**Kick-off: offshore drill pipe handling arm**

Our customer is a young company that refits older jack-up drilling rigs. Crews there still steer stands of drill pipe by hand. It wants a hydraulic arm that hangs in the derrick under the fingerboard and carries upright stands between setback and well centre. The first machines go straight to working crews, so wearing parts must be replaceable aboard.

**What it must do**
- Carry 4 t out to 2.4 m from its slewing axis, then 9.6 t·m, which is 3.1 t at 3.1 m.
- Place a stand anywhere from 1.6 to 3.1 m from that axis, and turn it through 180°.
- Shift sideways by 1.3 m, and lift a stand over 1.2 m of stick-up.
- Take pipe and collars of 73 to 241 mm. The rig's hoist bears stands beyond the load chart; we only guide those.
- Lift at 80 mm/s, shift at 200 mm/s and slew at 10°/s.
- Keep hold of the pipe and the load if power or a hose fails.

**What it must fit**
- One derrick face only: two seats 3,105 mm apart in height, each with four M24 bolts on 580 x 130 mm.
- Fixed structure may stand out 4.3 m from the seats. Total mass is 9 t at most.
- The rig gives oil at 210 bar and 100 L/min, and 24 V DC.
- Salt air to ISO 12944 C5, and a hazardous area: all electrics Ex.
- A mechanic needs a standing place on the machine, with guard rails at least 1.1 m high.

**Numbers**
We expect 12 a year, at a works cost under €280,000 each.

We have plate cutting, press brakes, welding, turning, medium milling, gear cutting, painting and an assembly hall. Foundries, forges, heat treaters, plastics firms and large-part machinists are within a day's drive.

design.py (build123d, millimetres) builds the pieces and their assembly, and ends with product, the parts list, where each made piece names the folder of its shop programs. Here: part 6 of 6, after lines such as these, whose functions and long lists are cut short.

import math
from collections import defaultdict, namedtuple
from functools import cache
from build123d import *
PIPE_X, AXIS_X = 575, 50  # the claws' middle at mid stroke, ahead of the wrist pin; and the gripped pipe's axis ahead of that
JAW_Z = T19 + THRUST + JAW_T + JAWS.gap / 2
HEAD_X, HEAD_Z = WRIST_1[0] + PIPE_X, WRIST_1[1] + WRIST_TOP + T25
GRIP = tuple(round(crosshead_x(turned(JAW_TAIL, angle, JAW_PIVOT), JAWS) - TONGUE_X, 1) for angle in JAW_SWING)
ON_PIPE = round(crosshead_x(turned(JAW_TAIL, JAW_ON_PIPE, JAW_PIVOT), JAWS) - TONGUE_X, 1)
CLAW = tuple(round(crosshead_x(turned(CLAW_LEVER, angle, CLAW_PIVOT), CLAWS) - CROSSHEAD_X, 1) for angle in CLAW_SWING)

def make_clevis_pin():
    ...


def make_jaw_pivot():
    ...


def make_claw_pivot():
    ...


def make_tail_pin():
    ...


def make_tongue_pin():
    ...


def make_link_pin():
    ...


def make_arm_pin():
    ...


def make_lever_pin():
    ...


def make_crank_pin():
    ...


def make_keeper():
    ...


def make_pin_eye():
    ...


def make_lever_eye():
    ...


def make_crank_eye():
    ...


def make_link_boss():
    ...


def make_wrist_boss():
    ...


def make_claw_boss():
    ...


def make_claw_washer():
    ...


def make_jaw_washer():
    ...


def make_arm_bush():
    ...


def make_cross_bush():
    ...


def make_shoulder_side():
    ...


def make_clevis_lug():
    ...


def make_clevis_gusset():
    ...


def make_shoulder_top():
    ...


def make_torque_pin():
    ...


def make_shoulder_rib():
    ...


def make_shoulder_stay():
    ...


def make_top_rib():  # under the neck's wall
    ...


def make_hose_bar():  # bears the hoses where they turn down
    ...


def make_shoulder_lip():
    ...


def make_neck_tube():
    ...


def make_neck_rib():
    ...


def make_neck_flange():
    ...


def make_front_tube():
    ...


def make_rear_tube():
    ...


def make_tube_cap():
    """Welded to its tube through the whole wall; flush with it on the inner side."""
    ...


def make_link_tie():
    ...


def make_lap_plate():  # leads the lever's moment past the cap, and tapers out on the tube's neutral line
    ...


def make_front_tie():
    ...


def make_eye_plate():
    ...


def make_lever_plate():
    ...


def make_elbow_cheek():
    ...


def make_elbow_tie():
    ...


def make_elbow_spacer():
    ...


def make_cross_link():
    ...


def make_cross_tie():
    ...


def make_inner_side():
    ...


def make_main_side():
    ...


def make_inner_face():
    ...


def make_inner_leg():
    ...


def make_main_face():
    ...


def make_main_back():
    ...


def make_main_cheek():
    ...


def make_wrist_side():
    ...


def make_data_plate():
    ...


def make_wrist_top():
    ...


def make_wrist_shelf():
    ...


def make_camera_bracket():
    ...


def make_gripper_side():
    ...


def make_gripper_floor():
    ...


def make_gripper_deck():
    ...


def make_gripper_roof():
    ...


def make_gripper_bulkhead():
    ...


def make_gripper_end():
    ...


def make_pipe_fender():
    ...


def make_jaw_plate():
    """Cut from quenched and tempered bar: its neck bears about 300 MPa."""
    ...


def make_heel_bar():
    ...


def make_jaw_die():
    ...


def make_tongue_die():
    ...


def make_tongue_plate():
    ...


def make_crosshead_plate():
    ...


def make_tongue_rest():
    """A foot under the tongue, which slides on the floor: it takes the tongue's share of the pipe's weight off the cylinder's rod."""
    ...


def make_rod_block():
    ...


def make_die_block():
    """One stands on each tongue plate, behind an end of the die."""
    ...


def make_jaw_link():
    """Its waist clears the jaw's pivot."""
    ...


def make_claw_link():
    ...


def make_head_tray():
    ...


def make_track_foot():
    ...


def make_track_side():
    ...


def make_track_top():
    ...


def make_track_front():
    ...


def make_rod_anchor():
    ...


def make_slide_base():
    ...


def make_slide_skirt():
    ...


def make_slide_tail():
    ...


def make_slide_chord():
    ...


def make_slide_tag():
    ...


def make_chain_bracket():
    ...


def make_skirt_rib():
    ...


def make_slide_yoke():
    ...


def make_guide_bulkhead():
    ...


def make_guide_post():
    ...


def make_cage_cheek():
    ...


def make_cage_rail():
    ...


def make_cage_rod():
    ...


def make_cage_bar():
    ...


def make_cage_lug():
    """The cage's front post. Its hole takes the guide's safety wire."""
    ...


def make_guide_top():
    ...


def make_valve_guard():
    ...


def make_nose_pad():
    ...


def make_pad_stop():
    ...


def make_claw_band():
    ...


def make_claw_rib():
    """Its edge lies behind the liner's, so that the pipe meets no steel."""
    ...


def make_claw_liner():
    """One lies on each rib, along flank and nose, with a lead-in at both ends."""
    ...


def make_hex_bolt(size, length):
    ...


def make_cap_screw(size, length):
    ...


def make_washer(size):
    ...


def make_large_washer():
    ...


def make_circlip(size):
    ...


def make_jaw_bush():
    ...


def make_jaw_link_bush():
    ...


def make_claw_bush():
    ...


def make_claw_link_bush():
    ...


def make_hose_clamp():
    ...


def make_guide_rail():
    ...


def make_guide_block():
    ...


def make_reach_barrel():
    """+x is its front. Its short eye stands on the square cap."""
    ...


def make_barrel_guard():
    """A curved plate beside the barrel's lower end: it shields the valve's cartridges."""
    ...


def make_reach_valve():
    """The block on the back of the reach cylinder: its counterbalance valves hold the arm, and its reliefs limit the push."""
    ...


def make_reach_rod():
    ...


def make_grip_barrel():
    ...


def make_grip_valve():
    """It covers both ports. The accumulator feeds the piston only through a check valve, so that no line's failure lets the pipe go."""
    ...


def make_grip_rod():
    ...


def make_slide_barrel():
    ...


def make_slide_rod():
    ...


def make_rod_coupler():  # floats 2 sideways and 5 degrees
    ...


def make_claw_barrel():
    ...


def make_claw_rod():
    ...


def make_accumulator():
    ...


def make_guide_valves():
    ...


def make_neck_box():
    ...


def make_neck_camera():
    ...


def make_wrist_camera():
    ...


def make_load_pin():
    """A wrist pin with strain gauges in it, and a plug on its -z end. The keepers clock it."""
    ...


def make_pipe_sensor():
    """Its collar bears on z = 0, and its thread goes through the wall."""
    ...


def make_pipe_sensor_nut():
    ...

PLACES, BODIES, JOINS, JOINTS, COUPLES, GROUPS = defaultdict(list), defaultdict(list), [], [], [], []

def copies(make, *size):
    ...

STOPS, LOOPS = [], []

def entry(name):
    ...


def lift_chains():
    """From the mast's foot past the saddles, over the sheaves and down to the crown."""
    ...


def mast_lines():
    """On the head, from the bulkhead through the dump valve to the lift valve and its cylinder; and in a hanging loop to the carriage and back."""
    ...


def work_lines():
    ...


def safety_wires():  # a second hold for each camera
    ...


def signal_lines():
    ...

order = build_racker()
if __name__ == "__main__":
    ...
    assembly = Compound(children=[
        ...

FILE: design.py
        *copies(make_pin_eye),  # Pin eye
        *copies(make_clevis_lug),  # Clevis lug
        *copies(make_shoulder_side),  # Shoulder side
        *copies(make_shoulder_rib),  # Shoulder rib
        *copies(make_shoulder_stay),  # Shoulder stay
        *copies(make_clevis_gusset),  # Clevis gusset
        *copies(make_hose_bar),  # Hose bar
        *copies(make_top_rib),  # Top rib
        *copies(make_shoulder_top),  # Shoulder top
        *copies(make_shoulder_lip),  # Shoulder lip
        *copies(make_torque_pin),  # Torque pin
        *copies(make_neck_tube),  # Neck tube
        *copies(make_neck_rib),  # Neck rib
        *copies(make_neck_flange),  # Neck flange
        *copies(make_rear_tube),  # Rear tube
        *copies(make_tube_cap),  # Tube cap
        *copies(make_eye_plate),  # Eye plate
        *copies(make_link_boss),  # Link boss
        *copies(make_link_tie),  # Link tie
        *copies(make_arm_bush),  # Arm bush
        *copies(make_hose_clamp),  # Hose clamp
        *copies(make_arm_pin),  # Arm pin
        *copies(make_keeper),  # Keeper
        *copies(make_reach_barrel),  # Reach barrel
        *copies(make_reach_rod),  # Reach rod
        *copies(make_reach_valve),  # Reach valve
        *copies(make_barrel_guard),  # Barrel guard
        *copies(make_hex_bolt, 8, 16),  # Hex bolt M8x16
        *copies(make_clevis_pin),  # Clevis pin
        *copies(make_front_tube),  # Front tube
        *copies(make_lever_plate),  # Lever plate
        *copies(make_lever_eye),  # Lever eye
        *copies(make_lap_plate),  # Lap plate
        *copies(make_front_tie),  # Front tie
        *copies(make_elbow_cheek),  # Elbow cheek
        *copies(make_elbow_tie),  # Elbow tie
        *copies(make_elbow_spacer),  # Elbow spacer
        *copies(make_cross_link),  # Cross link
        *copies(make_cross_tie),  # Cross tie
        *copies(make_cross_bush),  # Cross bush
        *copies(make_lever_pin),  # Lever pin
        *copies(make_inner_face),  # Inner face
        *copies(make_inner_leg),  # Inner leg
        *copies(make_inner_side),  # Inner side
        *copies(make_wrist_boss),  # Wrist boss
        *copies(make_main_face),  # Main face
        *copies(make_main_cheek),  # Main cheek
        *copies(make_main_side),  # Main side
        *copies(make_crank_eye),  # Crank eye
        *copies(make_main_back),  # Main back
        *copies(make_crank_pin),  # Crank pin
        *copies(make_wrist_top),  # Wrist top
        *copies(make_wrist_side),  # Wrist side
        *copies(make_wrist_shelf),  # Wrist shelf
        *copies(make_camera_bracket),  # Camera bracket
        *copies(make_wrist_camera),  # Wrist camera
        *copies(make_data_plate),  # Data plate
        *copies(make_pipe_sensor),  # Pipe sensor
        *copies(make_pipe_sensor_nut),  # Pipe sensor nut
        *copies(make_load_pin),  # Load pin
        *copies(make_washer, 20),  # Washer 20
        *copies(make_hex_bolt, 20, 65),  # Hex bolt M20x65
        *copies(make_neck_box),  # Neck box
        *copies(make_neck_camera),  # Neck camera
        *copies(make_gripper_floor),  # Gripper floor
        *copies(make_gripper_bulkhead),  # Gripper bulkhead
        *copies(make_gripper_side),  # Gripper side
        *copies(make_pipe_fender),  # Pipe fender
        *copies(make_gripper_deck),  # Gripper deck
        *copies(make_gripper_roof),  # Gripper roof
        *copies(make_gripper_end),  # Gripper end
        *copies(make_rod_block),  # Rod block
        *copies(make_tongue_plate),  # Tongue plate
        *copies(make_die_block),  # Die block
        *copies(make_tongue_rest),  # Tongue rest
        *copies(make_tongue_die),  # Tongue die
        *copies(make_jaw_die),  # Jaw die
        *copies(make_jaw_plate),  # Jaw plate
        *copies(make_jaw_bush),  # Jaw bush
        *copies(make_jaw_link),  # Jaw link
        *copies(make_jaw_link_bush),  # Jaw link bush
        *copies(make_tongue_pin),  # Tongue pin
        *copies(make_circlip, 35),  # Circlip 35
        *copies(make_tail_pin),  # Tail pin
        *copies(make_jaw_washer),  # Jaw washer
        *copies(make_jaw_pivot),  # Jaw pivot
        *copies(make_circlip, 50),  # Circlip 50
        *copies(make_heel_bar),  # Heel bar
        *copies(make_grip_barrel),  # Grip barrel
        *copies(make_grip_rod),  # Grip rod
        *copies(make_hex_bolt, 20, 55),  # Hex bolt M20x55
        *copies(make_grip_valve),  # Grip valve
        *copies(make_accumulator),  # Accumulator
        *copies(make_hex_bolt, 16, 40),  # Hex bolt M16x40
        *copies(make_head_tray),  # Head tray
        *copies(make_track_foot),  # Track foot
        *copies(make_rod_anchor),  # Rod anchor
        *copies(make_track_side),  # Track side
        *copies(make_track_top),  # Track top
        *copies(make_track_front),  # Track front
        *copies(make_guide_rail),  # Guide rail
        *copies(make_cap_screw, 12, 35),  # Cap screw M12x35
        *copies(make_guide_block),  # Guide block
        *copies(make_rod_coupler),  # Rod coupler
        *copies(make_slide_base),  # Slide base
        *copies(make_slide_tail),  # Slide tail
        *copies(make_slide_skirt),  # Slide skirt
        *copies(make_skirt_rib),  # Skirt rib
        *copies(make_slide_chord),  # Slide chord
        *copies(make_guide_post),  # Guide post
        *copies(make_cage_cheek),  # Cage cheek
        *copies(make_chain_bracket),  # Chain bracket
        *copies(make_slide_yoke),  # Slide yoke
        *copies(make_guide_bulkhead),  # Guide bulkhead
        *copies(make_guide_top),  # Guide top
        *copies(make_cage_lug),  # Cage lug
        *copies(make_cage_rail),  # Cage rail
        *copies(make_cage_bar),  # Cage bar
        *copies(make_cage_rod),  # Cage rod
        *copies(make_valve_guard),  # Valve guard
        *copies(make_pad_stop),  # Pad stop
        *copies(make_slide_tag),  # Slide tag
        *copies(make_crosshead_plate),  # Crosshead plate
        *copies(make_claw_band),  # Claw band
        *copies(make_claw_rib),  # Claw rib
        *copies(make_claw_boss),  # Claw boss
        *copies(make_claw_bush),  # Claw bush
        *copies(make_claw_liner),  # Claw liner
        *copies(make_hex_bolt, 6, 25),  # Hex bolt M6x25
        *copies(make_claw_link),  # Claw link
        *copies(make_claw_link_bush),  # Claw link bush
        *copies(make_link_pin),  # Link pin
        *copies(make_circlip, 25),  # Circlip 25
        *copies(make_claw_washer),  # Claw washer
        *copies(make_claw_pivot),  # Claw pivot
        *copies(make_circlip, 40),  # Circlip 40
        *copies(make_claw_barrel),  # Claw barrel
        *copies(make_claw_rod),  # Claw rod
        *copies(make_guide_valves),  # Guide valves
        *copies(make_nose_pad),  # Nose pad
        *copies(make_large_washer),  # Large washer
        *copies(make_slide_barrel),  # Slide barrel
        *copies(make_slide_rod),  # Slide rod
        *copies(make_hex_bolt, 10, 35),  # Hex bolt M10x35
    ])

    product = {
        "name": "Suspended pipe racker with folding V arm",
        "yearly": 12,
        "pieces": {name: entry(name) for name in PLACES},
        "bodies": dict(BODIES),
        # Screws are of class 8.8; at the slewing ring and the grip's flange 10.9. All threads, the rod ends too, are set with locking compound.
        # The screws of pins, keepers, covers and sensors are also lock-wired in pairs; that wire is left off
        "joins": JOINS,
        "joints": JOINTS,
        "stops": STOPS,
        "loops": LOOPS,
        "couples": COUPLES,
        "order": order,
        # Cylinders at 180 bar, and at 210 for the peak; the grip's section is relieved at 200 bar, and the motors' at their gearboxes' ratings.
        # The lift is relieved at 200 bar, and the chains halve its force: 153 kN, against 67 of dead weight, 39 of payload and up to 24 of friction.
        # The reach is relieved at 40 bar on its bore and 68 on its rod side: 49 kN each way, where the payload asks 30 at most.
        # The slide is relieved at 25 and 40 bar: 5 kN each way, or 3 kNm on the dies, which would tip on the pipe at 7.
        # Only the travel drive has a brake of its own: the slew is held by its worm, and the cylinders by their load valves
        "drives": [
            {"joint": "lift", "by": ["Lift barrel-1", "Lift rod-1"], "rated": 138000, "peak": 153000, "speed": 100, "brake": True},
            {"joint": "travel", "by": ["Travel drive-1", "Travel shaft-1"], "rated": 10000, "peak": 15000, "speed": 250, "brake": True},
            {"joint": "slew", "by": ["Slew housing-1", "Slew worm-1"], "rated": 10000, "peak": 15000, "speed": 12, "brake": True},
            {"joint": "reach", "by": ["Reach barrel-1", "Reach rod-1"], "rated": 49000, "peak": 49000, "speed": 50, "brake": True},
            {"joint": "grip", "by": ["Grip barrel-1", "Grip rod-1"], "rated": 277000, "peak": 307000, "speed": 25, "brake": True},
            {"joint": "guide", "by": ["Slide barrel-1", "Slide rod-1"], "rated": 4900, "peak": 4900, "speed": 150},
            {"joint": "claws", "by": ["Claw barrel-1", "Claw rod-1"], "rated": 67000, "peak": 79000, "speed": 15},
        ],
        # Load chart: 4 t out to 2.4 m from the slew axis, then 9.6 t m, which is 2.75 t at full reach. The load pins and the reach's transducer enforce it.
        "tools": [{"on": "Tongue die-1", "at": [HEAD_X + AXIS_X, 0, HEAD_Z + JAW_Z], "payload_kg": 4000}],
        "carries": [{"on": ["Tongue die-1", "Jaw die-1", "Jaw die-2"], "newtons": 39200}],
        "show": [
            {"move": {"reach": 330, "grip": GRIP[0], "claws": CLAW[1], "lift": -400, "guide": -150}, "seconds": 1.3},
            {"move": {"guide": AXIS_X}, "seconds": 0.4},
            {"move": {"grip": ON_PIPE, "claws": CLAW[0]}, "seconds": 0.4},
            {"move": {"lift": 420}, "seconds": 1},
            {"move": {"reach": 0, "travel": -450}, "seconds": 1},
            {"move": {"slew": -180, "travel": 450}, "seconds": 1.4},
            {"move": {"reach": 200, "lift": -200}, "seconds": 0.9},
            {"move": {"grip": GRIP[0], "claws": CLAW[1]}, "seconds": 0.4},
            {"move": {"guide": -150}, "seconds": 0.4},
        ],

        # Oil, 210 bar and 100 L/min, from the rig's power unit through the bulkhead to the dump valve: from it one pair to the lift valve, the red pair to the main valves.
        # From the lift valve, a pair to the holding valve on the lift's barrel. From the main valves, pairs to travel motor and brake, and slew motor;
        # and through the rotary union to the grip valve, the reach valve, and the guide valves (slide and claws). A steel pipe joins accumulator and grip valve.
        # 24 V, fused at 20 A, with CAN and earth, from the PLC cabinet to the bulkhead, and on by the white cable to the control box, which feeds all else.
        # Each cable from it has an unswitched pair for sensors and CAN, and a pair for coils that the safety relay switches.
        # Up the hanging loop: one to the dump valve (2 coils of 1.2 A, one on each channel), one to the lift valve (2 coils; lift transducer, lift pressure).
        # One to the main valves (8 coils of 1.2 A), one to the trolley's junction box (both encoders, slew switch, two travel switches).
        # On through the union's slip ring to the neck box (camera, reach transducer, reach pressure), and the wrist's junction box (camera, pipe sensor,
        # both load pins, grip transducer, grip pressure), and from there to the guide valves (4 coils; slide and claw transducers).
        # The lift runs with a pipe only while grip stroke and pressure say that it is held, and stops at 1.25 times the payload on the load pins.
        # Lowering stops when the lift's pressure falls under that of the dead weight, before a chain goes slack.
        # The pins' sum also gives the push along the arm, which stops the reach at 4 kN.
        # The guide slides only while the jaws are open. The jaws shut only with the guide on the pipe's axis or drawn back with open claws, and its valve is then barred.
        # The stop button's two contacts drop the safety relay: all coils go dead, the dump valve shuts off and vents the supply, the brake sets,
        # and the valves on the cylinders hold load and pipe.
        "cables": lift_chains() + mast_lines() + work_lines() + signal_lines() + safety_wires(),
        "stands": False,
        "mounted": ["Derrick plate-1", "Derrick plate-2"],
        "spec": {"grams": 8100000},
    }
